**Who needs it and why**
Our crews walk vine rows to find disease. It is slow, and results vary with the person and the light. We want a battery-driven rover that photographs the canopy on both sides as it passes. We build and repair our own field equipment.

**Volume and cost**
- 10 a year
- Aim: USD 30,000 each in bought and made parts

**Size and mass**
- At most 1.4 m long, 1.6 m wide, 2.1 m high
- At most 250 kg ready to work
- 300 mm clear over the cover crop between the left and right wheel units
- Track width can be reset in our workshop

**Driving**
- Scouts at 0.5 m/s for 4 h a charge; moves between blocks at 1.5 m/s or more
- Turns round on a 2 m grass headland
- Climbs 15° slopes, and stays parked there without power
- On level ground the base carries 450 kg in all, instruments included

**Images**
- Colour and depth, both sides, centred 0.9 to 1.2 m above ground
- Motion blur at most 0.2 mm at scouting speed
- Same exposure in sun, shade or dark
- Instruments and computer run 16 h a charge, to process images after the drive

**Must fit**
- Our 44 V, 15 Ah drive packs: 132 x 336 x 64 mm, 6 kg
- Our cameras: 29 x 29 x 30 mm, C-mount lenses
- Our satellite receiver: 5/8-11 survey thread, open sky

**Safety and service**
- Below 60 V everywhere
- A stop button or a lost radio link cuts the drive and brakes the rover
- Can be pushed away with the drive packs dead
- A failed drive can be swapped at the row end with hand tools
- Works in rain, dust and mud

**Design reasoning**

**Turning on two metres of grass**

Tower, instruments and their battery come to about 65 kg. I estimate the whole rover at 190 kg, but a cautious sum over the pieces reaches 216 kg, so I size with that. With 450 kg on the base, the total is 601 kg.

The headland decides the layout. With a 690 mm wheelbase, an 880 mm track and two front wheels steered to 45°, the outer front wheel runs on a radius of √(1570² + 690²) = 1.7 m, a circle of 3.4 m. Four steered wheels would fit, but they add four steering drives. I let the rover skid instead: nothing steers, and the two sides run at different speeds. Its farthest corners, the ends of the lengthwise tubes, sweep 2 x √(515² + 585²) = 1.56 m.

Skidding costs torque. Each wheel carries 530 N. With a friction of 0.55 on grass, it needs 0.55 x 530 x 345/440 x 0.215 = 49 N m. Fully loaded that becomes 137 N m, for a few seconds, rolling drag not counted. A 15° climb with a tenth of the weight as rolling drag needs 753 N, or 40 N m a wheel. So I want 60 N m steady and 140 N m at peak.

**Sixty newton metres inside an 8-inch rim**

A bought frameless motor, 85 mm in diameter, gives 2.4 N m steady and 6.7 N m at peak, so driving the wheel directly is out. Chassis motors with chains would put chains in the mud. I put gears in the hub: a sun of 15 teeth drives three wheels of 75, and their pinions of 15 drive a ring of 87. That is 5 x 5.8 = 29:1. At 94% efficiency the motor gives 65 N m steady, and 140 N m takes 5.1 N m from it.

At peak each pinion pushes the ring with 140/(3 x 0.0435) = 1.07 kN. Over a 14 mm face at module 1 that is about 255 MPa at the tooth root, so sun and planets are of case-hardening steel, and the ring is of 42CrMo4. The sun has no bearing. It floats 0.2 mm each way on a slender quill and so shares the load among the planets. A key times each planet's two gears, and a drilled mark shows which way it goes in.

The axle is two 42CrMo4 stubs, joined through the planet carrier, three posts and the aluminium motor cup. The wheel turns on two 6204 bearings behind lip seals. A power-off brake in the rotor holds 2 N m, or 58 N m at the wheel.

**A frame that stands over the crop**

A welded frame would be stiffer, but its track could not be reset. I use 38 x 38 x 2 mm steel tubes, clamped together, with each wheel in a fork of 4 mm steel. The lowest tubes run 559 mm above the ground. Press screws push the lengthwise tubes up under each fork's crown, and a saddle clamps the cross tube on top.

A load of 450 kg reaches the outer cross tubes at four points, 205 mm from the wheel centres: 1104 N x 0.205 m = 226 N m, or 73 MPa. A loaded spot turn is much harder. The side force at the tyre bends the tube with 811 N x 0.632 m = 513 N m, and the frame also racks in plan, for which I allow 240 N m at each saddle. Both moments fade toward the tube's middle. At the saddle's edge, 68 mm in, they and the load add up to (433 + 203 + 75) N m / 3.1 cm³ = 229 MPa if the middle tubes take no share. S235 yields at 235, so the cross tubes are S355: 355/229 = 1.55. Two 8 mm dowels, 100 mm apart, take the racking from crown to saddle pad at 2.4 kN each.

There is no suspension. That saves cost and moving joints, but on rough ground a wheel can go light. The other three then climb 15° with 753 x 0.215 / 3 = 54 N m each.

**Light that competes with the sun**

Steady lamps would have to burn at flash power: twelve lamps at 37 V and 1.7 A take 755 W a side. I pulse them for 0.3 ms. Flicker at 20 flashes a second can set off seizures, so both sides flash together, only twice a second; that still gives a picture every 250 mm, and brings the mean to about 0.5 W a side. For depth both cameras must see each leaf, so a picture must be 250 + 100 = 350 mm wide there, which is to be checked in the narrowest row. At 0.5 m/s the blur is 0.15 mm. Twelve lamps of 8000 lm over about a square metre roughly match full sun.

Each head holds two cameras 100 mm apart for depth, on one aluminium bar. The heads hang on arms bolted to a tower of 40 x 40 slotted profile, so their height can be changed. A cabinet in the tower holds the computer, and the receiver stands on a mast above the roof. A 12.8 V, 200 Ah battery lies low on the middle cross tubes. The instruments draw about 10 A from it, so it lasts 20 h.

**Ten a year**

The cost aim and this volume rule out moulds and castings. Forks, saddles and cabinet are laser-cut and bent, which asks for plain flanges with one radius a piece. Tubes and profiles are sawn to length. The head housings, with their bosses and inner tunnel, are sintered from nylon with 3 mm walls. Rims and hub covers are turned from 6061. The ring gear's broach is the tool I would price first, for forty rings a year.

**Leads, brakes and repair**

The two drive packs slide onto shelves in the rear forks and feed a junction box under the dashboard. Each wheel gets a supply lead and a control lead, which pass through slots in the fork to a controller on the outer leg. The motor lead runs through the hollow axle stub. All three unplug at the controller, and the motor's plug passes through the axle nut.

The stop button and the dashboard's watchdog sit in one line that feeds the contactor, the drives' gate supplies and the brakes. Opened, it cuts the drives and closes the brakes. A second button, held down, frees the brakes from the instrument battery.

Assembly runs upward: hubs, forks on the lengthwise tubes, wheels and controllers, cross tubes, controls, battery frame, then the tower with its cabinet and heads. To swap a wheel, jack the rover, take off the cover, unplug the motor lead and undo two nuts; the wheel drops out of open slots. The gears can be reached without opening the motor.

**Where it meets the brief, and where it may not**

- Size: met, at 1170 x 1397 x 1881 of 1400 x 1600 x 2100 mm over tube plugs, lens hoods and receiver.
- Mass: met by estimate, 190 to 216 of 250 kg; to be weighed.
- Clearance: met, about 400 mm under the lowest leads, for 300. Track: met, by sliding the clamps.
- Headland: met, 1.56 of 2 m.
- Speed: met. Even at 36 V the motor's 3200 rpm at 48 V falls only to 2400, which gives 1.86 m/s for the 1.5 asked.
- Slope: met. Climbing takes 40 of 60 N m; parking takes 29 of 58 N m. Fully loaded, the brakes hold only about 10.5°. So a plate on each base rail allows added loads on level ground only, as the brief does.
- 450 kg: met standing and driving straight, with 73 of 355 MPa in the cross tubes. The loaded spot turn on grass is missed by the sum: 137 N m and a rolling drag of 0.1 x 1474 x 0.215 = 32 N m exceed the 140. The controllers' peak must rise from 45 to about 55 A, or the loaded rover must steer in arcs; the turn is then to be tested. The cross tubes take 229 of 355 MPa in it. On paving it needs about 174 N m, more than the drives' 140, so there the loaded rover steers in arcs.
- Four hours: the packs hold 1320 Wh and I expect a draw near 200 W; to be tested on soft ground. Instruments: met, 20 h for 16.
- Images: height met, 1068 mm in 900 to 1200; blur met, 0.15 of 0.2 mm. Same exposure: missed where full sun falls on the leaves, since it adds about as much light as the flash. The lamps must be four times as bright, with flash and shutter a quarter as long; the sun then still adds a quarter, which is to be tested. So is whether LEDs of this size bear over four times their 1.7 A, and stay below 60 V. Colour and depth quality are to be tested.
- Packs, cameras and receiver: met. The guides leave 133 mm for the packs' 132, the tunnel 66 for the cameras' 29, and a 5/8-11 stud holds the receiver above all else.
- Voltage: met in steady running, below 60 V. Charging ends at 49.2 V, and braking into the packs stops above 52 V. The diode that clamps the spike must be chosen to keep it under 60 V too.
- Stop and lost link: provided. Electric braking is to be capped at 70 N m a wheel because the tower is tall; the model has no such cap yet. Down 15° on paving, where the tyres grip, even that tips the rover if its centre of mass lies above 2047 x 345 / 1302 = 542 mm. That height must be worked out, and the cap set by it; then stops downhill are to be tested.
- Pushing: about 200 N expected; to be tested.
- Wheel swap: met by layout, not yet timed.
- Weather: to be tested. The cabinet breathes through filters under rain hoods, so it must not be hosed. Mud may pack in the 14 mm between tyre and shelf; if it does, each fork needs a scraper.
- Cost: not costed; the parts must be priced against the USD 30,000. Stock sections, bent sheet and the lack of steering and suspension serve it.
- Ten a year: met by the choice of processes.

The brighter lamps, the controllers' higher peak and the braking cap are not in the model below. The lamps' LEDs, current and voltage must be worked out before release.

design.py (build123d, millimetres) builds the pieces and their assembly, and ends with product, the parts list, where each made piece names the folder of its shop programs. Its other words: bodies: what moves as one, the first standing still; joins: how the copies of a body hold; joints: a tree, each at 0 in the pose drawn; stops: copies that meet at the end of a range; couples: gears, screws, belts and cables; rolls: how it runs on the floor; cables: drawn only; order: each copy with the way it comes from, and how far; show: about six seconds of the product at work; along: threaded on before the wire is fixed; yearly: how many are made in a year; spec: the ratings, loads, sizes and flows of such a product; drives: what moves each axis; tools: tool points with their payload; tolerances: datums, sizes and fits that matter, by piece. Part 1 of 5:

FILE: design.py
"""Vineyard disease detection rover: four hub-motor wheel modules on clamped tubes, and a T-slot tower with two strobe camera heads."""

import math

from build123d import *


# ---------------------------------------------------------------- chassis
TRACK, WHEELBASE, AXLE_Z = 880, 690, 215
TUBE, TUBE_WALL, TUBE_R = 38, 2, 4
LONG_TUBE, CROSS_TUBE, PLUG_HEAD = 1160, 1310, 5
LONG_TUBE_X, LONG_TUBE_Z = 56, 578  # from the module's middle, and above the floor
MID_TUBE_Y = 100
CLAMP_T, CLAMP_R, CLAMP_FLAT, CLAMP_W = 5, 7.5, 86, 102
CLAMP_WINDOW, CLAMP_GRIP, CLAMP_EAR, CLAMP_BOLTS = 41, 36, 49, 72
CLAMP_DRAW, CLAMP_STOP = 0.5, (8.1, 14)  # the bolts draw the halves so far, onto a pack of shims round each bolt
SADDLE_T, SADDLE_L, SADDLE_W, SADDLE_GAP, SADDLE_BOLTS = 3, 136, 96, 0.5, (50, 74)
SADDLE_HOLE, SADDLE_HOLE_PITCH, SADDLE_HOLE_Z = 5, 112, -21  # in its flanks
PAD_T, PAD_SCREWS, PAD_WINDOW = 8, (56, 24), (34, 40)  # its screws and window lie under the tube
PAD_DOWEL, PAD_DOWEL_PITCH = (8, 10), 100  # two dowels take the 240 N m of a loaded skid turn from crown to pad, 2.4 kN each
PRESS_PAD, PRESS_SCREW_L = (25, 7), 32

# ---------------------------------------------------------------- fork: heights from the axle
FORK_HALF, LEG_T, LEG_R, LEG_LEAN = 76, 4, 5, 9
LEG_AT_AXLE, LEG_FOOT, LEG_FLANGE_TOP, LEG_LEDGE = 79, -20, 369, 30
LEG_TOP = LONG_TUBE_Z + TUBE / 2 - LEG_R - AXLE_Z
OUTER_FLANGE, INNER_FLANGE, INNER_FLARE, FLANGE_CORNER = 39, 32, 45, 20
CABLE_SLOT, CABLE_SLOT_Y = (64, 24), 322
PLUG_SLOT, PLUG_SLOT_Y = (64, 32), 325  # in the outer leg: the leads rise 13 in it, and their plugs are off after 10
SPARE_HOLE, SPARE_HOLE_X, SPARE_HOLE_PITCH = 4.5, 100, 66  # in the outer leg, above and below the shelf's bolts
CROWN_T, CROWN_R, CROWN, CROWN_TAB = 4, 5, (136, 276), (60, 36)
CROWN_TOP = LONG_TUBE_Z + TUBE / 2 + LEG_T + CROWN_T
CROSS_TUBE_Z = CROWN_TOP + PAD_T + TUBE / 2
TORQUE_PLATE, TORQUE_PLATE_Y, TORQUE_BEVEL = (64, 48), 11, (2.5, 30)  # the bevel's depth and angle
FORK_PLAY, SLOT_THROAT, SLOT_FLARE = 0.6, -9, 20  # the axle nuts draw the legs in over the play
BRACE, BRACE_X, BRACE_Y, BRACE_TAP = 20, 108, 325, 10
SHELF_T, SHELF_R, SHELF_L, SHELF_Y, SHELF_LIP, SHELF_BOLT_X, SHELF_BOLT_UP = 3, 4, 240, 229, 22, 104, 16
PACK_SCREW_Y, SHELF_DRAIN, SHELF_DRAIN_PITCH = 104, (100, 72), 96
SHELF_STOP, GUIDE_PLAY, GUIDE_RAMP = (60, 14), 0.5, (9, 4)
COVER_T, COVER_FOOT, COVER_KNEE, COVER_SLOPE, COVER_TAB = 2, 33, 350, 26, 20
COVER_OUT = FORK_HALF + LEG_T + LEG_R + OUTER_FLANGE
COVER_SCREWS, COVER_SCREW_IN, COVER_NOTCH = (90, 310), 15, (46, 10)  # screws along the leg's edge
TRAY, TRAY_FLOOR, TRAY_AT, TRAY_SCREWS, TRAY_BOSS = (140, 160, 8), 4, (-26, 210), (120, 86), 12
DRIVE_BOARD, BOARD_T, FRAME_H, FRAME_LUG, TRAY_PORT_Z = (130, 96), 1.6, 25, 8, 13.5
TRAY_PORTS = {"Supply": (12, 1), "CAN": (40, 1), "Motor": (-20, -1)}  # place and wall of each socket
SOCKET_THREAD, SOCKET_FLATS, SOCKET_COLLAR, SOCKET_INSIDE, SOCKET_NOSE = 16, 19, 3, 9, (12, 10)  # M16 x 1.5 in the wall, M12 x 1 for the plug
PLUG_D, PLUG_L, PLUG_TAIL = 14, 44, 17  # the motor's plug passes the axle nut
PACK, PACK_Y = (132, 336, 64), 30
PACK_PLUG, PACK_SOCKET = (30, 16, 40), 14
CLIP_W, CLIP_WALL, CLIP_LEGS, LEAD_LANES, LEAD_D = 30, 3, 30, (-7, 7), (8, 6)  # the supply and CAN leads in a clip
LEAD_TURN, CLIP_X, PACK_LEAD = 298, {-1: -298, 1: -190}, 12  # the right front module's leads cross under the front tube and run back on the left

# ---------------------------------------------------------------- hub: z runs along the axle from the wheel's middle
TYRE_R, TYRE_W, CARCASS_R, LUGS = 215, 120, 200, 15
BEAD_R, RIM_R, BEAD_Z, RIM_Z, WELL_R = 101, 115, 41.25, 47, 83  # rim 3.25 x 8 inch
BEAD_SEAT, BEAD_TAPER, HUMP, FLANGE_ROUND, RIM_FILLET, WELL_Z = 14, 5, (102, 23, 4), 4, 3, 10  # the hump's radius, place and rounding
FREE_BEAD_R = 99.9  # at its heel, before the air drives the tyre up the taper
HUB_BORE, HUB_FACE, BARREL_R, ORING_STEP = 140, 29, 96, (73.2, 2)
HUB_SCREW_R, HUB_SCREWS, HUB_TAP, VALVE_R, VALVE_ANGLE, VALVE_TAP = 80, 6, 12, 89, 30, 19
VALVE_SHANK, VALVE_SEAL, VALVE_NOTCH = 10, (6.7, 11, 1), 13  # a bonded seal M6 on the rim's turned face, and its room in the motor cover's flange
SIDE_R, SIDE_FLANGE, SIDE_DRUM, SIDE_FACE, SIDE_BOSS, SIDE_END = 87, 35, 65, 56, 30, 70
RIBS, RIB_W, RIB_CORNER = 12, 4, 5.5
ROOM_D, ROOM_Z, SPIGOT_Z, MUD_GAP = 118, 48, 24, 1
MAIN_BEARING, ROTOR_BEARING, NEEDLE, SEAL = (20, 47, 14), (10, 22, 6), (6, 10, 8), (20, 35, 7)  # 6204, 6900 C3, HK0608, DIN 3760
STUB_D, STUB_PITCH, STUB_FLATS, STUB_END, STUB_BORE = 16, 1.5, 13, 99, 9
STUB_SHOULDER, NECK_END, STUB_COLLAR = FORK_HALF - LEG_T - FORK_PLAY / 2, FORK_HALF + LEG_T - 1, 26  # the flats lie across the neck, inside the leg
STUB_NECK = 19  # a fitting sleeve of 19 x 20 over thread and flats leads the seal's lips onto the journal
MOTOR_LEAD, BUSH_SEAT = 8, (10, 10)
SHIM, WAVE_WASHER, AXLE_WASHER, DOWEL = (20.1, 28, 0.5), (17, 21.8, 0.8), (17, 30.7, 3.4), (4, 10, 4)  # the dowel's last size is its depth in the cover
DOWEL_PLAY = 0.03  # the ring's dowels sit tight in the ring and slide in the gear cover
FLANGE_Z, FLANGE_T, CARRIER_R, CUP_R = 39, 8, 45, 55
FIRST_MODULE, SUN_TEETH, WHEEL_TEETH = 0.8, 15, 75
SECOND_MODULE, PINION_TEETH, RING_TEETH = 1, 15, 87
SHIFT, BACKLASH, PRESSURE_ANGLE = 0.2, 0.05, 20
PLANET_R = FIRST_MODULE * (SUN_TEETH + WHEEL_TEETH) / 2
RING_FACE, RING_RECESS, RING_SCREW_R, RING_TAP, RING_TIP_R = 14, 92, 52.5, 10, 42.8
WHEEL_Z, WHEEL_FACE, SEAT_D, END_PLAY = -23, 7, 10, 0.3
PLANET_KEY, ROTOR_KEY = (3, 6, 1.8), (2, 16, 1.2)  # keys DIN 6885: width, length, depth in the shaft
TIMING_MARK, TIMING_MARK_R = 3, 22  # a hole in each planet wheel, in line with its keyway and with a tooth of both gears
QUILL_D, QUILL_WAY, QUILL_HEX, HEX_PLAY, SUN_BACKLASH = 5.6, 6, (5, 9), 0.15, 0.1  # the sun floats 0.2 each way on a quill in the rotor shaft
QUILL_ROOT, ROTOR_COLLAR, SUN_CLIP = 0.4, (13, 1.5), (4, 9, 0.7)  # DIN 6799
POST_R, POST_D, POST_SEAT, POST_LEAD_IN, POST_SINK = (36.3, 37.3, 36.3), 10, 3, 0.3, 1  # one post stands farther out: the carrier goes on only with its flats in line
CUP_Z, CUP_FLOOR, CUP_ROOM, CUP_SCREW_R, CUP_TAP, SUN_WAY = -15, -6, 82.6, 48.5, 10, 18
STATOR_Z, STATOR_D, STATOR_BORE, STACK, WINDING, ROTOR_BORE, AIR_GAP = 1, 85, 63, 23, 5.5, 51, 0.6
REAR_BEARING_Z, LEAD_WAY, LEAD_WAY_Z, BRAKE_WAY = 21, 7, 32.3, 4
BRAKE_D, MAGNET, ARMATURE, BRAKE_GAP, BRAKE_SCREW_R, BRAKE_TAP = 44, (23, 15), (18.1, 4.8), 0.2, 17.5, 6  # bore and length of each part
BRAKE_SHIM = 0.6  # made up from 0.3 to 1 for each hub, to set the brake's gap within 0.05
PRESS, SLIP, GLUE, LEAD_IN, END_FLOAT = 0.02, 0.04, 0.05, 0.5, 0.1  # fits are on the diameter
SHAFT_FIT, SEAT_FIT, JOURNAL_FIT = 0.01, 0.01, 0.01  # a ring that turns is tight (m5 with C3 play; K7 with retaining compound), one that stands slides (g5)
SPIGOT_PLAY, PLUG_FIT, SEAL_FIT = 0.15, 0.05, 0.2  # the covers centre on their bearings

# ---------------------------------------------------------------- tower
PROFILE, PROFILE_R, SLOT, LIP, SLOT_DEEP, SLOT_INSIDE, CORE = 40, 3, 8.2, 3.5, 13, 21, 6.8  # 40 x 40 light profile, slot 8
TOWER_X, TOWER_Y, TOWER_TOP = 235, 190, 1558
BASE_Z = CROSS_TUBE_Z + TUBE / 2 + PROFILE / 2
POST_FOOT = BASE_Z + PROFILE / 2
POST_L, BASE_RAIL = TOWER_TOP - POST_FOOT, 840
CROSS_RAIL, SIDE_RAIL = 2 * TOWER_X - PROFILE, 2 * TOWER_Y - PROFILE
MID_Z, REAR_MID_Z, ARM_Z, TOP_Z, ARM_L = 922, 871, 1138, TOWER_TOP - PROFILE / 2, 360
CORE_TAP, BOLT_WAY, CAP_T = 20, 8.5, 4
LOAD_PLATE = (160, 32, 1)
BRACKET_LEG, BRACKET_W, BRACKET_T, BRACKET_HOLES = 76, 38, 6, (20, 60)
GUARD_X, GUARD_Y, KEEPER_Y, SPARE_PLATE_Z = 135, 265, 200, 1330
ROOF_T, ROOF_SCREW_Y, MAST_D, MAST_L = 2, 120, 32, 176
MAST_STUD, MAST_STUD_L, MAST_PITCH = 15.875, 16, 2.309  # 5/8-11 survey thread
TIE, TIE_HEAD, TIE_UP, RECEIVER_LEAD = (4.8, 1.3), (5.6, 8, 7.9), 56, 6  # the cable tie that holds the receiver's lead to the mast
BATTERY, TERMINAL_COVER, TERMINAL_COVER_AT = (207, 484, 215), (150, 112, 50), (20, -184)
HOLD_DOWN_T, HOLD_DOWN_W, HOLD_DOWN_PLAY, BUFFER_Y = 3, 40, 3, 90
BATTERY_PAD, BATTERY_BUFFER, PAD_SQUEEZE = (160, 30, 4), (80, 30, 12), 0.8
TERMINAL_CLIP, CLIP_BARB, LEAD_WINDOW = (23, 14), 0.5, 34
BUS_BOX_Y, ISOLATOR_Y = 72, -72
SENSOR_BOX, SENSOR_Z, SENSOR_PLATE, SENSOR_SCREWS = (64, 44, 80), 832, (40, 136, 6), 108
INERTIAL, INERTIAL_Z, SENSOR_PORT, SENSOR_PORT_Z, SENSOR_LEAD = (36, 44, 22), 34, 20, 72, 5  # the port in the box's floor passes a USB plug
RADIO, RADIO_Z, RADIO_SCREWS = (84, 30, 84), 1248, 108  # height, thickness, and reach from the post
AERIAL, AERIAL_PLACES, AERIAL_STUD = (10, 190), (38, 70), (6.35, 6, 0.706)  # SMA: 1/4 inch, 36 threads an inch
WALL = 3  # of printed pieces
GROMMET_WALL, SLIT = 2, 0.2
PILOT = 2.8  # for 3.5 tapping screws
BOX_R, BOX_COLUMN, BOX_INSET = 4, 10, 7.5  # of the controller's frame and the junction box

# ---------------------------------------------------------------- cabinet: x across, y up, z inward from its back
CABINET_AT, CABINET_W, CABINET_D, CABINET_T = (0, -134, 948), 300, 234, 2
CABINET_KNEE, CABINET_SLOPE, CABINET_ANGLE = 468, 50, 55
DOOR_FACE, DOOR_GAP, DOOR_LIP, GASKET_T, GASKET_W = 240, 2.5, 16, 6, 12
HINGE_Y, HINGE_BODY_Z, HINGE_DOOR_Z, DOOR_SWING = (92, 376), 207, 227, 100.9  # it opens until it meets a bracket of the tower
LATCH_X, LATCH_D, LATCH_FLATS, LATCH_GRIP, LATCH_SQUARE, LATCH_CAM = 105, 22, 20, 18, 8, (35, 19, 3)
KEEPER_LIP, KEEPER_END, LATCH_RAMP = 14, 10, 2.6
VENT_AT, VENT_D, FAN, FAN_SCREWS = (115, 250), 76, (80, 25), 71.5
RAIN_HOOD, RAIN_HOOD_Y, RAIN_HOOD_SCREWS = (130, 198, 50), 238, (114, 130)
BACK_RAIL, BACK_RAIL_Y, BACK_RAIL_CROWN, BACK_RAIL_SCREWS, BACK_RAIL_NUTS = (280, 72, 12), (44, 398), 18, (120, 54), 200
BACKPLATE, BACKPLATE_Y = (270, 440, 6), 228
GLAND_PITCH, GLAND_Z, GLANDS = 50, 120, (20, 20, 32, 20, 20)  # the middle one passes USB and network plugs
GLAND_INSERT, INSERT_LEAD_R = (22.5, 12), 5.6  # as it is before the gland squeezes it
STRAP_T, STRAP_W, STRAP_RISE, FOOT_W, SPACER_L = 3, 28, 44, 26, 20
UNIT_FLANGE, UNIT_EAR = 2.5, 7
UNITS = {  # width, height and depth; place on the backplate
    "Computer": ((150, 120, 66), (0, 350)),
    "Network switch": ((110, 60, 28), (-62, 240)),
    "Trigger unit": ((90, 50, 24), (-70, 168)),
    "Release converter": ((74, 64, 32), (66, 240)),
    "Fuse block": ((108, 46, 32), (62, 168)),
    "Computer converter": ((74, 64, 32), (-66, 92)),
    "Strobe converter": ((74, 64, 32), (66, 92)),
}

# ---------------------------------------------------------------- dashboard stand: x across, y above the floor, z to the rear
STAND_X, STAND_T, STAND_W, STAND_FOOT, STAND_KNEE, STAND_LEAN, STAND_DESK = 45, 4, 200, 448, 790, 25, 145
DASHBOARD, DASHBOARD_Y, DASHBOARD_SCREWS, PENDANT_X = (220, 124, 36), 78, 120, 140
STOP_AT, STOP_SCREWS = (-55, 735), 50
RELEASE_BOX, RELEASE_AT, RELEASE_SCREWS = (40, 56, 44), (10, 725), 40  # the brakes' release button
JUNCTION, JUNCTION_Y = (250, 124, 60), 514
SIDE_PORTS = {"pack": (-33, 19), "supply": ((1, 19), (33, 19)), "CAN": ((-16, 45), (17, 45))}  # height and depth; front wheel, rear wheel
FLOOR_PORTS, FLOOR_PORT_Z = {"stop": -18, "release": 18, "dashboard": 52}, 38
CONTACTOR, DISTRIBUTOR, DISTRIBUTOR_X = (44, 56, 52), (26, 68, 50), 58

# ---------------------------------------------------------------- camera head: x across, y up, z forward from its back
HEAD_W, HEAD_H, HEAD_BOX, HEAD_DEEP, HEAD_NECK, HEAD_BEVEL = 280, 176, 73, 99, 184, 14
HEAD_X, HEAD_Z = 575, 1068
TUNNEL, TUNNEL_R, BACK_WINDOW = (158, 66), 8, (150, 60)
BAY, BAY_Z, LID_L, LID_T, LID_FIN, LID_FIN_Z, LID_SCREW_X = (132, 46), 34, 180, 2, 22, 64, 78
LAMP_PLATE_T, LAMP_D, LAMP_H, LAMP_PITCH, LAMP_ROW, LAMP_SIDE = 4, 37, 7, 47, 68, (115, 25)
LAMP_FOOT, LAMP_SCREW_R, LAMP_GLASS = 34, 14.5, (22, 1)
EMITTER, EMITTER_BASE = (19, 0.6), (23, 1)  # the shining face, and the insulated back round it
LINK_D, LINK_FROM, LINK_TO, LINK_WAY = 0.6, 10.5, 14.5, 3  # from each of a lamp's two top contacts to its pad on the board
LAMP_COVER_T, LAMP_COVER_ROOM, LAMP_COVER_RIM, LAMP_COVER_PLAY = 4, 2, 2.5, 0.4
LAMPS = [((k - 1.5) * LAMP_PITCH, LAMP_ROW) for k in range(4)] + [(LAMP_SIDE[0], LAMP_SIDE[1]), (LAMP_SIDE[0], -LAMP_SIDE[1])]
LAMPS += [(-x, -y) for x, y in LAMPS]
HOOD, HOOD_R, HOOD_SCREW_X, HOOD_SCREW_GRID, WINDOW, WINDOW_T = (190, 96, 15), 16, 89, (90, 87), (168, 78), 2
PLATE_SCREWS, LAMP_LEAD, LEAD_PITCH, LEAD_HOLE = (2 * LAMP_PITCH, 162), (0, 79), 7.2, 3
SINK_L, SINK_W, SINK_H, SINK_BASE, FIN_T, FIN_PITCH, FINS, SINK_SCREW_X = 46, 87, 25, 4, 2, 7, 13, 133
BASELINE, CAMERA, CAMERA_Z, LENS = 100, (29, 29, 30), 27, (32, 38)
STEREO_BAR, STEREO_SCREWS, CAMERA_SCREWS = (136, 30, 6), 40, 16
STROBE_BOARD, STROBE_SCREWS, STROBE_PLUGS, STROBE_Y = (120, 44), (110, 34), (14.25, 17), 41
HANGER_T, HANGER_H, HANGER_SIDE, HANGER_SCREW_Z, HANGER_PITCH = 4, 120, 24, 63, 40
HEAD_Y = -TOWER_Y + PROFILE / 2 + 2 * HANGER_T + HEAD_W / 2

CLINCH = {4: (5.4, 7.9, 2), 6: (8.7, 11, 4)}  # a self-clinching nut's hole, and its body's diameter and height
GLAND_SIZES = {12: (15, 21, 8, 18, 5), 16: (19, 23, 8, 22, 5), 20: (25, 27, 9, 26, 6), 32: (36, 35, 10, 41, 7)}  # by thread: flats, height, thread's length; the nut's flats and height
GLAND_BORES = {"Gland M12": (12, LEAD_D[1]), "Gland M16": (16, LEAD_D[0]), "Gland M20": (20, PACK_LEAD), "Cable gland": (20, 13), "Gland M32": (32, 21)}  # thread, and bore as tightened
GLAND_NUTS = {12: "Gland nut M12", 16: "Gland nut M16", 20: "Gland nut", 32: "Gland nut M32"}
WASHERS = {"Washer M8": (8.4, 16, 1.6), "Wide washer M6": (6.4, 18, 1.6), "Sealing washer M3": (3.2, 7, 0.5), "Sealing washer M4": (4.3, 9, 0.8), "Sealing washer M5": (5.3, 10, 1)}
FOAM, FOAM_FITTED = 3, 2  # gaskets of the small boxes
CLEAR = {3: 3.4, 4: 4.5, 5: 5.5, 6: 6.6, 8: 9}
PITCH = {3: 0.5, 4: 0.7, 5: 0.8, 6: 1, 8: 1.25}
RISE = (Align.CENTER, Align.CENTER, Align.MIN)
SINK = (Align.CENTER, Align.CENTER, Align.MAX)
BOTH = (-1, 1)


# ================================================================ tools for drawing
def grid(size):
    """The four corners of a rectangle about the origin."""
    return [(a * size[0] / 2, b * size[1] / 2) for a in BOTH for b in BOTH]


def polar(radius, count, start=0):
    return [(radius * math.cos(math.radians(start + 360 * k / count)), radius * math.sin(math.radians(start + 360 * k / count))) for k in range(count)]


def facing(origin, z_dir, x_dir=None):
    return Plane(origin, x_dir=x_dir, z_dir=z_dir).location


def fold(plane, a, b, t, angle, r):
    """Bends a sheet that lies on plane, to the right of its edge a to b; a positive angle folds up.
    Gives the bend, and the flange's plane: x along the edge from a, y away from the bend."""
    a, b = plane.from_local_coords(a), plane.from_local_coords(b)
    edge = Plane(a, x_dir=b - a, z_dir=plane.z_dir)
    hinge = Axis(a + plane.z_dir * (t + r if angle > 0 else -r), edge.x_dir * math.copysign(1, angle))
    section = Face(Wire.make_polygon([a, b, b + plane.z_dir * t, a + plane.z_dir * t]))
    turn = Axis((0, 0, 0), hinge.direction)
    flange = Plane(hinge.position + (a - hinge.position).rotate(turn, abs(angle)), x_dir=edge.x_dir, z_dir=plane.z_dir.rotate(turn, abs(angle)))
    return Solid.revolve(section, abs(angle), hinge), flange


def drill_depth(d, depth):
    """How deep the tap drill's full diameter goes under a thread."""
    return depth + 3 * PITCH[d]


def tapped(d, depth):
    """A blind tapped hole below the origin, with its tap drill's point."""
    core, deep = (d - PITCH[d]) / 2, drill_depth(d, depth)
    with BuildPart() as hole:
        with BuildSketch(Plane.XZ):
            Polygon((0, 0), (0, -deep - core * math.tan(math.radians(31))), (core, -deep), (core, -depth), (d / 2, -depth), (d / 2, 0), align=None)
        revolve(axis=Axis.Z)
    return hole.part


def reamed(d, depth):
    """A blind reamed hole below the origin, with what its drill leaves."""
    core, deep = d / 2 - 0.1, depth + 0.6
    with BuildPart() as hole:
        with BuildSketch(Plane.XZ):
            Polygon((0, 0), (0, -deep - core * math.tan(math.radians(20))), (core, -deep), (core, -depth), (d / 2, -depth), (d / 2, 0), align=None)
        revolve(axis=Axis.Z)
    return hole.part


def gasket(size, width, t, r=0.5):
    """A frame of foam, drawn as cut: it is squeezed by a third."""
    with BuildPart() as frame:
        with BuildSketch():
            RectangleRounded(*size, r)
            RectangleRounded(size[0] - 2 * width, size[1] - 2 * width, 0.5, mode=Mode.SUBTRACT)
        extrude(amount=t)
    return frame.part


def flank(module, count, shift, backlash, radius):
    """Half the angle of an involute tooth at a radius."""
    alpha = math.radians(PRESSURE_ANGLE)
    roll = math.acos(min(1, module * count / 2 * math.cos(alpha) / radius))
    return (math.pi / 2 + 2 * shift * math.tan(alpha) - backlash / module) / count + math.tan(alpha) - alpha - math.tan(roll) + roll


def tip_radius(module, count, shift):
    return module * (count / 2 + 1 + shift)


def teeth(module, count, shift, backlash=BACKLASH, root=None, tip=None):
    """The outline of a spur gear with a tooth on +x."""
    tip = tip or tip_radius(module, count, shift)
    root = root or tip - 2.25 * module
    low = max(root, module * count / 2 * math.cos(math.radians(PRESSURE_ANGLE)))
    edges = []
    for k in range(count):
        def at(radius, side, tooth=k):
            angle = 2 * math.pi * tooth / count + side * flank(module, count, shift, backlash, radius)
            return radius * math.cos(angle), radius * math.sin(angle)
        for side in BOTH:
            edges.append(Edge.make_three_point_arc(at(low, side), at((low + tip) / 2, side), at(tip, side)))
            if low > root:
                edges.append(Edge.make_line(at(root, side), at(low, side)))
        edges += [Edge.make_three_point_arc(at(tip, -1), at(tip, 0), at(tip, 1)), Edge.make_three_point_arc(at(root, 1), at(root, 0, k + 0.5), at(root, -1, k + 1))]
    return Face(Wire(edges))


# ================================================================ hub motor
# Turned outlines are (radius, z), each from its free end toward the piece's largest diameter or smallest bore.
RIM_BORE = [(BARREL_R + 4, RIM_Z), (BARREL_R, RIM_Z - 4), (BARREL_R, HUB_FACE), (ORING_STEP[0], HUB_FACE), (ORING_STEP[0], HUB_FACE - ORING_STEP[1]),
            (HUB_BORE / 2 + LEAD_IN, HUB_FACE - ORING_STEP[1]), (HUB_BORE / 2, HUB_FACE - ORING_STEP[1] - LEAD_IN)]
RIM_LIP = [(RIM_R - 1, RIM_Z), (RIM_R, RIM_Z - 1)]
SEAT_RISE = BEAD_SEAT * math.tan(math.radians(BEAD_TAPER))
RIM_WELL = [(RIM_R, BEAD_Z, FLANGE_ROUND), (BEAD_R, BEAD_Z, RIM_FILLET), (BEAD_R - SEAT_RISE, BEAD_Z - BEAD_SEAT, RIM_FILLET), HUMP, (WELL_R, WELL_Z, RIM_FILLET)]  # with each corner's rounding

SIDE_OUT = [(SIDE_BOSS - 2, SIDE_END), (SIDE_BOSS, SIDE_END - 2), (SIDE_BOSS, SIDE_FACE), (SIDE_DRUM + 1, SIDE_FACE), (SIDE_R, SIDE_FLANGE + 1)]
SPIGOT_R, RING_R = (HUB_BORE - SPIGOT_PLAY) / 2, (ROOM_D - SPIGOT_PLAY) / 2
SIDE_SPIGOT = [(SPIGOT_R - LEAD_IN, SPIGOT_Z), (SPIGOT_R, SPIGOT_Z + LEAD_IN), (SPIGOT_R, HUB_FACE), (SIDE_R, HUB_FACE)]
SEAL_END = ROOM_Z + MAIN_BEARING[2] + SEAL[2]
SIDE_BORE = [(ROOM_D / 2 + LEAD_IN, SPIGOT_Z), (ROOM_D / 2, SPIGOT_Z + LEAD_IN), (ROOM_D / 2, ROOM_Z), (MAIN_BEARING[1] / 2 + LEAD_IN, ROOM_Z),
             ((MAIN_BEARING[1] - SEAT_FIT) / 2, ROOM_Z + LEAD_IN), ((MAIN_BEARING[1] - SEAT_FIT) / 2, ROOM_Z + MAIN_BEARING[2]),
             (SEAL[1] / 2 + LEAD_IN, ROOM_Z + MAIN_BEARING[2]), (SEAL[1] / 2, ROOM_Z + MAIN_BEARING[2] + LEAD_IN), (SEAL[1] / 2, SEAL_END),
             (SEAL[0] / 2 + MUD_GAP, SEAL_END), (SEAL[0] / 2 + MUD_GAP, SIDE_END)]  # the seal's shoulder shields it from mud

JOURNAL_R, COLLAR_Z = (MAIN_BEARING[0] - JOURNAL_FIT) / 2, ROOM_Z - SHIM[2] - END_FLOAT / 2
STUB = [(STUB_D / 2 - 1, STUB_END), (STUB_D / 2, STUB_END - 1), (STUB_D / 2, NECK_END), (STUB_NECK / 2 - LEAD_IN, NECK_END), (STUB_NECK / 2, NECK_END - 1), (STUB_NECK / 2, STUB_SHOULDER),
        (JOURNAL_R, SIDE_END), (JOURNAL_R, COLLAR_Z), (STUB_COLLAR / 2, COLLAR_Z), (STUB_COLLAR / 2, FLANGE_Z + FLANGE_T)]
STUB_SPIGOT_Z = FLANGE_Z - 3
STUB_BACK = [(BRAKE_D / 2 - LEAD_IN, REAR_BEARING_Z), (BRAKE_D / 2, REAR_BEARING_Z + LEAD_IN), (BRAKE_D / 2, STUB_SPIGOT_Z), (STATOR_D / 2 - LEAD_IN, STUB_SPIGOT_Z),
             (STATOR_D / 2, STUB_SPIGOT_Z + LEAD_IN), (STATOR_D / 2, FLANGE_Z), (CUP_R, FLANGE_Z)]
STUB_MOUTH = [(BUSH_SEAT[0] / 2 + LEAD_IN, STUB_END), (BUSH_SEAT[0] / 2, STUB_END - LEAD_IN), (BUSH_SEAT[0] / 2, STUB_END - BUSH_SEAT[1]), (STUB_BORE / 2, STUB_END - BUSH_SEAT[1])]
POCKET_FLOOR = REAR_BEARING_Z + ROTOR_BEARING[2] + WAVE_WASHER[2]
STUB_POCKET = [(ROTOR_BEARING[1] / 2 + LEAD_IN, REAR_BEARING_Z), (ROTOR_BEARING[1] / 2, REAR_BEARING_Z + LEAD_IN), (ROTOR_BEARING[1] / 2, POCKET_FLOOR),
               (SUN_WAY / 2, POCKET_FLOOR), (SUN_WAY / 2, FLANGE_Z), (STUB_BORE / 2, FLANGE_Z)]
DOWELS, CUP_DOWEL, BRAKE_SCREWS = polar(RING_SCREW_R, 2, 180 / HUB_SCREWS), polar(CUP_SCREW_R, 1), polar(BRAKE_SCREW_R, 3)
LEAD_WAYS = [facing((x, y, LEAD_WAY_Z), (x, y, 0)) for x, y in polar(BRAKE_D / 2, 4)[1:3]]  # for the sensor and brake cores, and for the phases

FRONT_BEARING_Z = CUP_FLOOR - ROTOR_BEARING[2]
CUP_BORE = [(STATOR_D / 2 + LEAD_IN, FLANGE_Z), ((STATOR_D + GLUE) / 2, FLANGE_Z - LEAD_IN), ((STATOR_D + GLUE) / 2, STATOR_Z), (CUP_ROOM / 2, STATOR_Z), (CUP_ROOM / 2, CUP_FLOOR),
            (ROTOR_BEARING[1] / 2 + LEAD_IN, CUP_FLOOR), (ROTOR_BEARING[1] / 2, CUP_FLOOR - LEAD_IN), (ROTOR_BEARING[1] / 2, FRONT_BEARING_Z), (SUN_WAY / 2, FRONT_BEARING_Z), (SUN_WAY / 2, CUP_Z)]

RING_OUT = [(RING_R - 1, ROOM_Z), (RING_R, ROOM_Z - 1), (RING_R, SPIGOT_Z)]
RING_BORE = [(RING_RECESS / 2, ROOM_Z), (RING_RECESS / 2, SPIGOT_Z + RING_FACE), (RING_TIP_R, SPIGOT_Z + RING_FACE), (RING_TIP_R, SPIGOT_Z)]
RING_ROOT_R = tip_radius(SECOND_MODULE, RING_TEETH, SHIFT) + 0.25 * SECOND_MODULE

ROTOR_Z, ROTOR_SEAT_R = STATOR_Z - 2, (ROTOR_BORE - GLUE) / 2
HUB_NOSE_R, HUB_WEB_Z = 6.8, CUP_FLOOR + 2
MAGNET_Z = REAR_BEARING_Z - BRAKE_SHIM - MAGNET[1]
ARMATURE_Z, BRAKE_ROOM = MAGNET_Z - BRAKE_GAP - ARMATURE[1], (ARMATURE[0] - 0.1, BRAKE_D + 2)
ROTOR_HUB_REAR = [(HUB_NOSE_R, REAR_BEARING_Z), (HUB_NOSE_R, REAR_BEARING_Z - 2), (ROTOR_SEAT_R - LEAD_IN, REAR_BEARING_Z - 2), (ROTOR_SEAT_R, REAR_BEARING_Z - 2 - LEAD_IN),
                  (ROTOR_SEAT_R, ROTOR_Z), (ROTOR_SEAT_R + 2, ROTOR_Z)]
ROTOR_HUB_FRONT = [(HUB_NOSE_R, CUP_FLOOR), (HUB_NOSE_R, HUB_WEB_Z), (ROTOR_SEAT_R + 2, HUB_WEB_Z)]
ROTOR_START, ROTOR_END, ROTOR_KEY_Z = FRONT_BEARING_Z - ROTOR_COLLAR[1], REAR_BEARING_Z + ROTOR_BEARING[2], 7
ROTOR_SEATS = [(SEAT_D + SHAFT_FIT, FRONT_BEARING_Z, CUP_FLOOR), (SEAT_D - PRESS, CUP_FLOOR, REAR_BEARING_Z), (SEAT_D + SHAFT_FIT, REAR_BEARING_Z, ROTOR_END)]  # bearing, hub, bearing
HEX_Z, HEX_DRILL = ROTOR_END - QUILL_HEX[1], QUILL_HEX[0] + 0.1
SUN_TIP_Z, SUN_SHOULDER, CLIP_GROOVE = WHEEL_Z - LEAD_IN, ROTOR_START - END_PLAY, SUN_CLIP[2] + 0.05
SUN_END = ROTOR_END + CLIP_GROOVE + 1.5
PINION_Z = (-FLANGE_Z - FLANGE_T + LEAD_IN, -FLANGE_Z + END_PLAY, WHEEL_Z, CUP_Z - END_PLAY, CUP_Z + NEEDLE[2])  # journal, teeth, seat, journal
PLANET_KEY_Z = WHEEL_Z + (WHEEL_FACE + LEAD_IN) / 2
POSTS = [polar(r, 3, 60)[k] for k, r in enumerate(POST_R)]
POST_LENGTH, POST_SCREW_Z = CUP_Z + FLANGE_Z + 2 * POST_SEAT, FLANGE_Z + FLANGE_T - POST_SINK
VALVE_AT = polar(VALVE_R, 1, VALVE_ANGLE)


def make_rim():
    """Hub shell and drop-centre rim in one."""
    half = RIM_BORE[::-1] + RIM_LIP + [corner[:2] for corner in RIM_WELL]
    with BuildPart() as rim:
        with BuildSketch(Plane.XZ) as section:
            Polygon(*half, *[(r, -z) for r, z in half[::-1]], align=None)
            for r, z, rounding in RIM_WELL:
                fillet([v for v in section.vertices() if math.dist((v.X, abs(v.Y)), (r, z)) < 0.01], rounding)
        revolve(axis=Axis.Z)
        for face in (Plane.XY.offset(HUB_FACE), Plane.XY.rotated((180, 0, 0)).offset(HUB_FACE)):
            with Locations(face), Locations(*polar(HUB_SCREW_R, HUB_SCREWS)):
                add(tapped(6, HUB_TAP), mode=Mode.SUBTRACT)
        with Locations((*VALVE_AT[0], HUB_FACE)):
            add(tapped(6, VALVE_TAP), mode=Mode.SUBTRACT)  # the valve's M6 opens into the well
    return rim.part


def rib_pocket():
    """The corners of the pocket between two ribs of a hub cover, about +x, from its mouth inward and out again."""
    half = math.pi / RIBS
    side = [(x, x * math.tan(half) - RIB_W / 2 / math.cos(half)) for x in (SIDE_R + 8, SIDE_DRUM)]
    return side + [(x, -y) for x, y in side[::-1]]


def hub_cover():
    with BuildPart() as cover:
        with BuildSketch(Plane.XZ):
            Polygon(*SIDE_OUT, *SIDE_SPIGOT[::-1], *SIDE_BORE, align=None)
        revolve(axis=Axis.Z)
        with BuildSketch(mode=Mode.PRIVATE) as pocket:
            Polygon(*rib_pocket(), align=None)
            fillet(pocket.vertices().group_by(Axis.X)[0], RIB_CORNER)
        with BuildSketch(Plane.XY.offset(SIDE_FLANGE)):
            with PolarLocations(0, RIBS):
                add(pocket.sketch)
        extrude(amount=SIDE_FACE, mode=Mode.SUBTRACT)
        with Locations(*polar(HUB_SCREW_R, HUB_SCREWS)):
            Hole(CLEAR[6] / 2)
    return cover.part


def make_motor_cover():
    with BuildPart() as cover:
        add(hub_cover())
        with Locations(*VALVE_AT):
            Hole(VALVE_NOTCH / 2)
    return cover.part


def make_gear_cover():
    with BuildPart() as cover:
        add(hub_cover())
        with Locations(*polar(RING_SCREW_R, HUB_SCREWS)):
            Hole(CLEAR[5] / 2)
        with Locations(*[Location((x, y, ROOM_Z), (180, 0, 0)) for x, y in DOWELS]):
            add(reamed(DOWEL[0] + DOWEL_PLAY, DOWEL[2] + 0.3), mode=Mode.SUBTRACT)
    return cover.part


def stub_flats():
    with BuildPart() as flats:
        with Locations(*[(0, side * (STUB_FLATS + STUB_D) / 2, STUB_SHOULDER) for side in BOTH]):
            Box(2 * STUB_D, STUB_D, STUB_END, align=RISE)
    return flats.part


def needle_seat(depth):
    """A reamed seat with a lead-in, above the origin."""
    r = (NEEDLE[1] - PRESS) / 2
    with BuildPart() as seat:
        Cylinder(r, depth, align=RISE)
        Cone(r + LEAD_IN, r, LEAD_IN, align=RISE)
    return seat.part


def post_seat():
    """A bored, flat-bottomed seat with a lead-in, above the origin."""
    with BuildPart() as seat:
        Cylinder(POST_D / 2, POST_SEAT, align=RISE)
        Cone(POST_D / 2 + POST_LEAD_IN, POST_D / 2, POST_LEAD_IN, align=RISE)
    return seat.part


def make_carrier():
    """The inner axle stub, whose flange carries the planets."""
    with BuildPart() as carrier:
        with BuildSketch(Plane.XZ):
            Polygon((0, STUB_END), *STUB, (CARRIER_R, FLANGE_Z + FLANGE_T), (CARRIER_R, FLANGE_Z), (0, FLANGE_Z), align=None)
        revolve(axis=Axis.Z)
        add(stub_flats(), mode=Mode.SUBTRACT)
        with Locations((0, 0, FLANGE_Z)), Locations(*polar(PLANET_R, 3)):
            add(needle_seat(FLANGE_T), mode=Mode.SUBTRACT)
        with Locations(*POSTS):
            with Locations((0, 0, FLANGE_Z + FLANGE_T)):
                CounterSinkHole(CLEAR[5] / 2, 1.12 * 5 + POST_SINK, counter_sink_angle=90)
            with Locations((0, 0, FLANGE_Z)):
                add(post_seat(), mode=Mode.SUBTRACT)
    return carrier.part


def make_motor_stub():
    """The outer axle stub: it shuts the motor cup, holds the rear rotor bearing and the brake, and leads the cable out."""
    with BuildPart() as stub:
        with BuildSketch(Plane.XZ):
            Polygon(*STUB_MOUTH[::-1], *STUB, (CUP_R, FLANGE_Z + FLANGE_T), *STUB_BACK[::-1], *STUB_POCKET, align=None)
        revolve(axis=Axis.Z)
        add(stub_flats(), mode=Mode.SUBTRACT)
        with Locations(*LEAD_WAYS):
            Cylinder(LEAD_WAY / 2, BRAKE_D / 2, align=SINK, mode=Mode.SUBTRACT)
        with Locations((0, BRAKE_SCREW_R, LEAD_WAY_Z)):
            Cylinder(BRAKE_WAY / 2, LEAD_WAY_Z, align=SINK, mode=Mode.SUBTRACT)
        with Locations(*CUP_DOWEL):
            Hole(DOWEL[0] / 2)
        for d, places in ((5, polar(CUP_SCREW_R, HUB_SCREWS, 30)), (3, BRAKE_SCREWS)):
            with Locations((0, 0, FLANGE_Z + FLANGE_T)), Locations(*places):
                CounterSinkHole(CLEAR[d] / 2, 1.12 * d, counter_sink_angle=90)
    return stub.part


def make_motor_cup():
    """Holds the stator; its floor is the second cheek of the planet carrier."""
    with BuildPart() as cup:
        with BuildSketch(Plane.XZ):
            Polygon(*CUP_BORE, (CUP_R, CUP_Z), (CUP_R, FLANGE_Z), align=None)
        revolve(axis=Axis.Z)
        with Locations((0, 0, CUP_Z)):
            with Locations(*polar(PLANET_R, 3)):
                add(needle_seat(CUP_FLOOR - CUP_Z), mode=Mode.SUBTRACT)
            with Locations(*POSTS):
                Cylinder(5 / 2, CUP_FLOOR - CUP_Z, align=RISE, mode=Mode.SUBTRACT)
                add(post_seat(), mode=Mode.SUBTRACT)
        with Locations((0, 0, FLANGE_Z)):
            with Locations(*polar(CUP_SCREW_R, HUB_SCREWS, 30)):
                add(tapped(5, CUP_TAP), mode=Mode.SUBTRACT)
            with Locations(*CUP_DOWEL):
                add(reamed(DOWEL[0], DOWEL[1] - DOWEL[2]), mode=Mode.SUBTRACT)
    return cup.part


def make_carrier_post():
    """Its faced ends stand on the floors of its seats."""
    with BuildPart() as post:
        Cylinder((POST_D - SLIP) / 2, POST_LENGTH, align=RISE)
        chamfer(post.edges().filter_by(GeomType.CIRCLE), POST_LEAD_IN)
        Hole(CLEAR[5] / 2)
    return post.part


def make_ring_gear():
    with BuildPart() as ring:
        with BuildSketch(Plane.XZ):
            Polygon(*RING_OUT, *RING_BORE[::-1], align=None)
        revolve(axis=Axis.Z)
        extrude(teeth(SECOND_MODULE, RING_TEETH, SHIFT, -2 * BACKLASH, RING_TIP_R - 0.5, RING_ROOT_R), ROOM_Z, (0, 0, 1), mode=Mode.SUBTRACT)
        with Locations((0, 0, ROOM_Z)), Locations(*polar(RING_SCREW_R, HUB_SCREWS)):
            add(tapped(5, RING_TAP), mode=Mode.SUBTRACT)
        with Locations((0, 0, ROOM_Z)), Locations(*DOWELS):
            add(reamed(DOWEL[0], DOWEL[1] - DOWEL[2]), mode=Mode.SUBTRACT)
    return ring.part


def keyseat(z, key):
    """The plane of a keyseat's floor on the +x side of a shaft, with its x along the shaft."""
    return Plane((SEAT_D / 2 - key[2], 0, z), x_dir=(0, 0, 1), z_dir=(1, 0, 0))


def make_rotor_shaft():
    """Hollow: it drives the sun's quill by a hexagon at its far end."""
    with BuildPart() as shaft:
        with Locations((0, 0, ROTOR_START)):
            Cylinder(ROTOR_COLLAR[0] / 2, ROTOR_COLLAR[1], align=RISE)
        for d, start, end in ROTOR_SEATS:
            with Locations((0, 0, start)):
                Cylinder(d / 2, end - start, align=RISE)
        chamfer(shaft.edges().sort_by(Axis.Z)[-1], LEAD_IN)
        with BuildSketch(Plane.XZ):
            Polygon((0, ROTOR_START), (QUILL_WAY / 2 + END_PLAY, ROTOR_START), (QUILL_WAY / 2, ROTOR_START + END_PLAY), (QUILL_WAY / 2, HEX_Z),
                    (0, HEX_Z + QUILL_WAY / 2 * math.tan(math.radians(31))), align=None)
        revolve(axis=Axis.Z, mode=Mode.SUBTRACT)
        with BuildSketch():
            RegularPolygon((QUILL_HEX[0] + HEX_PLAY) / 2, 6, major_radius=False)
        extrude(amount=ROTOR_END, mode=Mode.SUBTRACT)
        with BuildSketch(keyseat(ROTOR_KEY_Z, ROTOR_KEY)):
            SlotOverall(ROTOR_KEY[1], ROTOR_KEY[0])
        extrude(amount=ROTOR_KEY[0], mode=Mode.SUBTRACT)
    return shaft.part


def make_sun_shaft():
    """The sun has no bearing: it finds the place where all three planets take the same load."""
    with BuildPart() as sun:
        with Locations((0, 0, SUN_SHOULDER)):
            Cylinder(QUILL_D / 2, SUN_END - SUN_SHOULDER, align=RISE)
        chamfer(sun.edges().sort_by(Axis.Z)[-1], LEAD_IN)
        with BuildSketch(Plane.XY.offset(HEX_Z - 1)):
            Circle(QUILL_D)
            RegularPolygon(QUILL_HEX[0] / 2, 6, major_radius=False, mode=Mode.SUBTRACT)
        extrude(amount=SUN_END, mode=Mode.SUBTRACT)
        with Locations((0, 0, ROTOR_END)):
            add(make_ring(SUN_CLIP[0], SUN_CLIP[1], CLIP_GROOVE), mode=Mode.SUBTRACT)
        extrude(Pos(0, 0, SUN_TIP_Z) * teeth(FIRST_MODULE, SUN_TEETH, SHIFT, SUN_BACKLASH), SUN_SHOULDER - SUN_TIP_Z, (0, 0, 1))
        fillet([edge for edge in sun.edges().filter_by(GeomType.CIRCLE) if edge.is_closed and abs(edge.arc_center.Z - SUN_SHOULDER) < 0.01], QUILL_ROOT)
    return sun.part


def make_sun_clip():
    with BuildPart() as clip:
        add(make_ring(*SUN_CLIP))
        Box(SUN_CLIP[1], 0.85 * SUN_CLIP[0], SUN_CLIP[2], align=(Align.MIN, Align.CENTER, Align.MIN), mode=Mode.SUBTRACT)
    return clip.part


def make_planet_pinion():
    """Its keyseat lies under the middle of a tooth."""
    start, gear, seat, journal, end = PINION_Z
    with BuildPart() as pinion:
        with Locations((0, 0, start)):
            Cylinder((NEEDLE[0] - PRESS) / 2, end - start, align=RISE)
        chamfer(pinion.edges().filter_by(GeomType.CIRCLE), LEAD_IN)
        with Locations((0, 0, seat)):
            Cylinder((SEAT_D + PRESS) / 2, journal - seat, align=RISE)
        chamfer(pinion.edges().filter_by(GeomType.CIRCLE).group_by(Edge.radius)[-1].sort_by(Axis.Z)[-1], END_PLAY)
        extrude(Pos(0, 0, gear) * teeth(SECOND_MODULE, PINION_TEETH, SHIFT), seat - gear, (0, 0, 1))
        with BuildSketch(keyseat(PLANET_KEY_Z, PLANET_KEY)):
            SlotOverall(PLANET_KEY[1], PLANET_KEY[0])
        extrude(amount=PLANET_KEY[0], mode=Mode.SUBTRACT)
    return pinion.part


def keyway_floor(key):
    return SEAT_D / 2 + key[0] - key[2] + 0.2


def keyed_bore(key):
    with BuildSketch() as bore:
        Circle(SEAT_D / 2)
        Rectangle(keyway_floor(key), key[0], align=(Align.MIN, Align.CENTER))
    return bore.sketch


def make_planet_wheel():
    """Its keyway lies under the middle of a tooth."""
    with BuildPart() as wheel:
        extrude(teeth(FIRST_MODULE, WHEEL_TEETH, -SHIFT), WHEEL_FACE, (0, 0, 1))
        with Locations((0, 0, 0)):
            Cone(SEAT_D / 2 + LEAD_IN, SEAT_D / 2, LEAD_IN, align=RISE, mode=Mode.SUBTRACT)
        extrude(keyed_bore(PLANET_KEY), WHEEL_FACE, mode=Mode.SUBTRACT)
        with Locations((TIMING_MARK_R, 0)):
            Hole(TIMING_MARK / 2)
    return wheel.part


def make_rotor_hub():
    """The brake lies inside it, with the armature screwed to its web."""
    with BuildPart() as hub:
        with BuildSketch(Plane.XZ):
            Polygon((0, REAR_BEARING_Z), *ROTOR_HUB_REAR, *ROTOR_HUB_FRONT[::-1], (0, CUP_FLOOR), align=None)
        revolve(axis=Axis.Z)
        with Locations((0, 0, CUP_FLOOR)):
            Cone(SEAT_D / 2 + LEAD_IN, SEAT_D / 2, LEAD_IN, align=RISE, mode=Mode.SUBTRACT)
        extrude(keyed_bore(ROTOR_KEY), REAR_BEARING_Z, both=True, mode=Mode.SUBTRACT)
        with BuildSketch(Plane.XY.offset(ARMATURE_Z)):
            Circle(BRAKE_ROOM[1] / 2)
            Circle(BRAKE_ROOM[0] / 2, mode=Mode.SUBTRACT)
        extrude(amount=REAR_BEARING_Z, mode=Mode.SUBTRACT)
        with Locations(*spots(BRAKE_SCREWS, HUB_WEB_Z, OVER)):
            CounterSinkHole(CLEAR[3] / 2, 1.12 * 3, counter_sink_angle=90)
    return hub.part


def make_brake_magnet():
    """A permanent magnet that holds the armature until the coil in its face cancels the field."""
    with BuildPart() as magnet:
        add(make_race(MAGNET[0], BRAKE_D, MAGNET[1]))
        with Locations((0, 0, MAGNET[1])), Locations(*BRAKE_SCREWS):
            Hole(3 / 2, BRAKE_TAP)
    return magnet.part


def make_brake_shim():
    """Lies between the motor stub and the magnet."""
    with BuildPart() as shim:
        with BuildSketch():
            Circle(BRAKE_D / 2)
            Circle(MAGNET[0] / 2, mode=Mode.SUBTRACT)
            for d, places in ((CLEAR[3], BRAKE_SCREWS), (BRAKE_WAY, [(0, BRAKE_SCREW_R)])):
                with Locations(*places):
                    Circle(d / 2, mode=Mode.SUBTRACT)
        extrude(amount=BRAKE_SHIM)
    return shim.part


def make_brake_armature():
    """A flat spring inside it draws it off the magnet."""
    with BuildPart() as armature:
        add(make_race(ARMATURE[0], BRAKE_D, ARMATURE[1]))
        with Locations(*BRAKE_SCREWS):
            Hole(3 / 2)
    return armature.part

def make_tyre():
    """A tubeless tractor tyre. Seen from the front its chevrons point down."""
    half = TYRE_W / 2
    with BuildPart() as tread:
        with BuildSketch(Plane.XZ):
            with BuildLine():
                ThreePointArc((TYRE_R - 7, half), (TYRE_R, 0), (TYRE_R - 7, -half))
                Polyline((TYRE_R - 7, -half), (168, 4 - half), (188, 14 - half), (CARCASS_R - 3, 0), (188, half - 14), (168, half - 4), (TYRE_R - 7, half))
            make_face()
        revolve(axis=Axis.Z)
        with BuildSketch(Plane.YZ):
            with BuildLine():
                ThreePointArc((14, -4), (-16, 27), (-30, half + 2))
                Line((-30, half + 2), (-62, half + 2))
                ThreePointArc((-62, half + 2), (-38, 19), (0, -13))
                Line((0, -13), (14, -4))
            make_face()
        extrude(amount=TYRE_R + 1, mode=Mode.INTERSECT)
    with BuildPart() as tyre:
        with BuildSketch(Plane.XZ):
            with BuildLine() as wall:
                Polyline((BEAD_R + 16, BEAD_Z - 10), (FREE_BEAD_R - SEAT_RISE / 2, BEAD_Z - 12), (FREE_BEAD_R, BEAD_Z - 5), (BEAD_R + 2, BEAD_Z), (RIM_R + 1, BEAD_Z), (RIM_R + 3, BEAD_Z + 5))
                ThreePointArc((RIM_R + 3, BEAD_Z + 5), (154, half - 2), (190, half - 10))
                ThreePointArc((BEAD_R + 16, BEAD_Z - 10), (152, half - 9), (183, half - 16))
                mirror(wall.line, about=Plane.XZ)
                ThreePointArc((190, half - 10), (CARCASS_R, 0), (190, 10 - half))
                ThreePointArc((183, half - 16), (CARCASS_R - 8, 0), (183, 16 - half))
            make_face()
        revolve(axis=Axis.Z)
        with PolarLocations(0, LUGS):
            add(tread.part)
        with PolarLocations(0, LUGS, 180 / LUGS):
            add(mirror(tread.part, about=Plane.XY, mode=Mode.PRIVATE))
    return tyre.part


def make_valve():
    """Its collar covers the seal; its hexagon and its mouth stand clear of the rim."""
    with BuildPart() as valve:
        Cylinder(3, VALVE_SHANK, align=SINK)
        Cylinder(VALVE_SEAL[1] / 2 + 0.25, 2, align=RISE)
        with BuildSketch(Plane.XY.offset(RIM_Z - HUB_FACE + 1)):
            RegularPolygon(4.5, 6, major_radius=False)
        extrude(amount=4)
        Cylinder(3.8, 32, align=RISE)
        Cylinder(1.2, 2 * VALVE_SHANK, mode=Mode.SUBTRACT)
    return valve.part


def make_dowel(d, length):
    with BuildPart() as dowel:
        Cylinder(d / 2, length, align=RISE)
        chamfer(dowel.edges().filter_by(GeomType.CIRCLE), d / 10)
    return dowel.part


def make_stator():
    """Laminations with their end windings and the Hall board."""
    with BuildPart() as stator:
        Cylinder(STATOR_D / 2, STACK, align=RISE)
        with Locations((0, 0, -WINDING)):
            Cylinder(STATOR_D / 2 - 2.2, STACK + 2 * WINDING, align=RISE)
        with Locations((0, 0, -WINDING), (0, 0, STACK + WINDING)), PolarLocations(STATOR_D / 2 - 6, 18):
            Box(14, 1.2, 1.5 * WINDING, mode=Mode.SUBTRACT)
        with Locations((0, 0, STACK + WINDING)):
            Cylinder(STATOR_D / 2 - 4, 1.6, 180, align=(Align.CENTER, Align.MIN, Align.MIN))
        Hole(STATOR_BORE / 2)
    return stator.part


def make_rotor():
    with BuildPart() as rotor:
        with BuildSketch():
            Circle(STATOR_BORE / 2 - AIR_GAP)
            Circle(ROTOR_BORE / 2, mode=Mode.SUBTRACT)
            with PolarLocations(STATOR_BORE / 2 - AIR_GAP, 20):
                Rectangle(5, 0.5, mode=Mode.SUBTRACT)  # between the magnets
        extrude(amount=STACK + 4)
    return rotor.part


def make_ring(bore, outside, length):
    """Bearing rings, washers and spacers."""
    with BuildPart() as ring:
        Cylinder(outside / 2, length, align=RISE)
        Hole(bore / 2)
    return ring.part


def make_race(bore, outside, length):
    with BuildPart() as race:
        add(make_ring(bore, outside, length))
        chamfer(race.edges().filter_by(GeomType.CIRCLE), 0.3)
    return race.part


def make_shaft_seal():
    """A sealing lip toward the gears, and a dust lip behind it."""
    r, outer, w = SEAL[0] / 2, (SEAL[1] + SEAL_FIT) / 2, SEAL[2]
    with BuildPart() as seal:
        with BuildSketch(Plane.XZ):
            Polygon((outer - 0.5, 0), (outer, 0.7), (outer, w - 0.7), (outer - 0.5, w), (r + 1.5, w), (r, w - 0.3), (r + 1.4, w - 2), (r, 2), (r + 1.6, 0.4), (r + 2.6, 1.4),
                    (r + 2.2, w - 2), (outer - 2, w - 2), (outer - 2, 0), align=None)
        revolve(axis=Axis.Z)
    return seal.part


def make_o_ring():
    with BuildPart() as ring:
        Torus((HUB_BORE + 2.5) / 2, 1.25)
    return ring.part


def make_key(width, length):
    with BuildPart() as key:
        with BuildSketch():
            SlotOverall(length, width)
        extrude(amount=width)
    return key.part


# ================================================================ wheel module and chassis
# A leg lies with its inner face on XY, the axle at the origin and y up.
def leg_edge(y):
    """Half the flat width of a leg at a height."""
    return LEG_AT_AXLE + (y * math.tan(math.radians(LEG_LEAN)))


def leg_sides(foot, top, more=0.0):
    """The two slanted edges between two heights, each run so that the sheet lies to its right."""
    a, b = leg_edge(foot) + more, leg_edge(top) + more
    return [((-a, foot), (-b, top)), ((b, top), (a, foot))]


def axle_slot():
    """Takes the stub's flats; its mouth is flared."""
    half = STUB_FLATS / 2 + 0.1
    side = [(half, 0), (half, SLOT_THROAT), (half + (SLOT_THROAT - LEG_FOOT) * math.tan(math.radians(SLOT_FLARE)), LEG_FOOT)]
    with BuildSketch() as slot:
        Circle(STUB_NECK / 2 + 0.1)
        Rectangle(2 * half, 2 * STUB_NECK, mode=Mode.INTERSECT)
        Polygon(*[(-x, y) for x, y in side], *side[::-1], align=None)
    return slot.sketch


def cover_screws():
    """The seats of the cover's screws on the outer leg's flanges, z pointing out."""
    seats, out = [], (LEG_R + LEG_T) / math.cos(math.radians(LEG_LEAN))
    for side in BOTH:
        way = (side * math.cos(math.radians(LEG_LEAN)), -math.sin(math.radians(LEG_LEAN)), 0)
        seats += [Plane((side * (leg_edge(y) + out), y, COVER_OUT - FORK_HALF - COVER_SCREW_IN), x_dir=(0, 0, 1), z_dir=way).location for y in COVER_SCREWS]
    return seats


LEG_BOLTS = {8: [(side * BRACE_X, BRACE_Y) for side in BOTH], 6: [(side * SHELF_BOLT_X, SHELF_Y + SHELF_BOLT_UP) for side in BOTH]}
TRAY_TAPS = [(TRAY_AT[0] + x, TRAY_AT[1] + y) for x, y in grid(TRAY_SCREWS)]


def leg(angle, flange, slot, slot_y):
    sides = leg_sides(LEG_FOOT, LEG_FLANGE_TOP)
    ledge = leg_edge(LEG_FLANGE_TOP) - LEG_R
    length = math.dist(*sides[0])
    with BuildPart() as plate:
        with BuildSketch():
            Polygon(*sides[0], (-ledge, LEG_FLANGE_TOP), (-ledge, LEG_TOP), (ledge, LEG_TOP), (ledge, LEG_FLANGE_TOP), *sides[1], align=None)
            add(axle_slot(), mode=Mode.SUBTRACT)
            with Locations((0, slot_y)):
                SlotOverall(*slot, mode=Mode.SUBTRACT)
            for d, spots in LEG_BOLTS.items():
                with Locations(*spots):
                    Circle(CLEAR[d] / 2, mode=Mode.SUBTRACT)
        extrude(amount=LEG_T, dir=(0, 0, 1))
        for edge, top_end in zip(sides, (-1, 0)):
            bend, flap = fold(Plane.XY, *edge, LEG_T, angle, LEG_R)
            add(bend)
            with BuildSketch(flap) as outline:
                Rectangle(length, flange, align=Align.MIN)
                corners = outline.vertices().group_by(Axis.Y)[-1].sort_by(Axis.X)
                chamfer(corners[top_end], FLANGE_CORNER)
                fillet(corners[-1 - top_end], 8)
            extrude(amount=LEG_T)
        bend, flap = fold(Plane.XY, (-ledge, LEG_TOP), (ledge, LEG_TOP), LEG_T, -90, LEG_R)
        add(bend)
        with BuildSketch(flap):
            Rectangle(2 * ledge, LEG_LEDGE, align=Align.MIN)
        extrude(amount=LEG_T)
    return plate.part


def make_inner_leg():
    return leg(INNER_FLARE, INNER_FLANGE, CABLE_SLOT, CABLE_SLOT_Y)


def make_outer_leg():
    with BuildPart() as plate:
        add(leg(90, OUTER_FLANGE, PLUG_SLOT, PLUG_SLOT_Y))
        with Locations((0, SHELF_Y + SHELF_BOLT_UP)), GridLocations(2 * SPARE_HOLE_X, SPARE_HOLE_PITCH, 2, 2):
            Hole(SPARE_HOLE / 2)
        with Locations(*TRAY_TAPS):
            Hole(3 / 2)
        with Locations(*cover_screws()):
            CounterSinkHole(CLEAR[4] / 2, 1.12 * 4, LEG_T + 1, 90)
    return plate.part


TORQUE_FOOT = TORQUE_PLATE_Y - TORQUE_PLATE[1] / 2


def torque_blank():
    with BuildPart() as plate:
        with BuildSketch():
            with Locations((0, TORQUE_PLATE_Y)):
                RectangleRounded(*TORQUE_PLATE, 6)
            add(axle_slot(), mode=Mode.SUBTRACT)
        extrude(amount=LEG_T)
    return plate.part


def make_torque_plate():
    """Doubles the flanks of the axle slot; its bevel leads the stub's shoulder in."""
    depth, angle = TORQUE_BEVEL
    with BuildPart() as plate:
        add(torque_blank())
        with BuildSketch(Plane.YZ):
            Polygon((TORQUE_FOOT, 0), (TORQUE_FOOT + depth / math.tan(math.radians(angle)), 0), (TORQUE_FOOT, depth), align=None)
        extrude(amount=TORQUE_PLATE[0], both=True, mode=Mode.SUBTRACT)
    return plate.part


PAD_DOWELS = [(side * PAD_DOWEL_PITCH / 2, 0) for side in BOTH]


def make_crown():
    with BuildPart() as crown:
        with BuildSketch():
            RectangleRounded(*CROWN, 10)
            for d, places in ((CLEAR[8], grid(SADDLE_BOLTS)), (CLEAR[6], grid(PAD_SCREWS)), (PAD_DOWEL[0] - PRESS, PAD_DOWELS)):
                with Locations(*places):
                    Circle(d / 2, mode=Mode.SUBTRACT)
        extrude(amount=CROWN_T)
        for end in BOTH:
            bend, flap = fold(Plane.XY, (-end * CROWN_TAB[0] / 2, end * CROWN[1] / 2), (end * CROWN_TAB[0] / 2, end * CROWN[1] / 2), CROWN_T, -90, CROWN_R)
            add(bend)
            with BuildSketch(flap) as tab:
                Rectangle(*CROWN_TAB, align=Align.MIN)
                fillet(tab.vertices().group_by(Axis.Y)[-1], 4)
            extrude(amount=CROWN_T)
    return crown.part
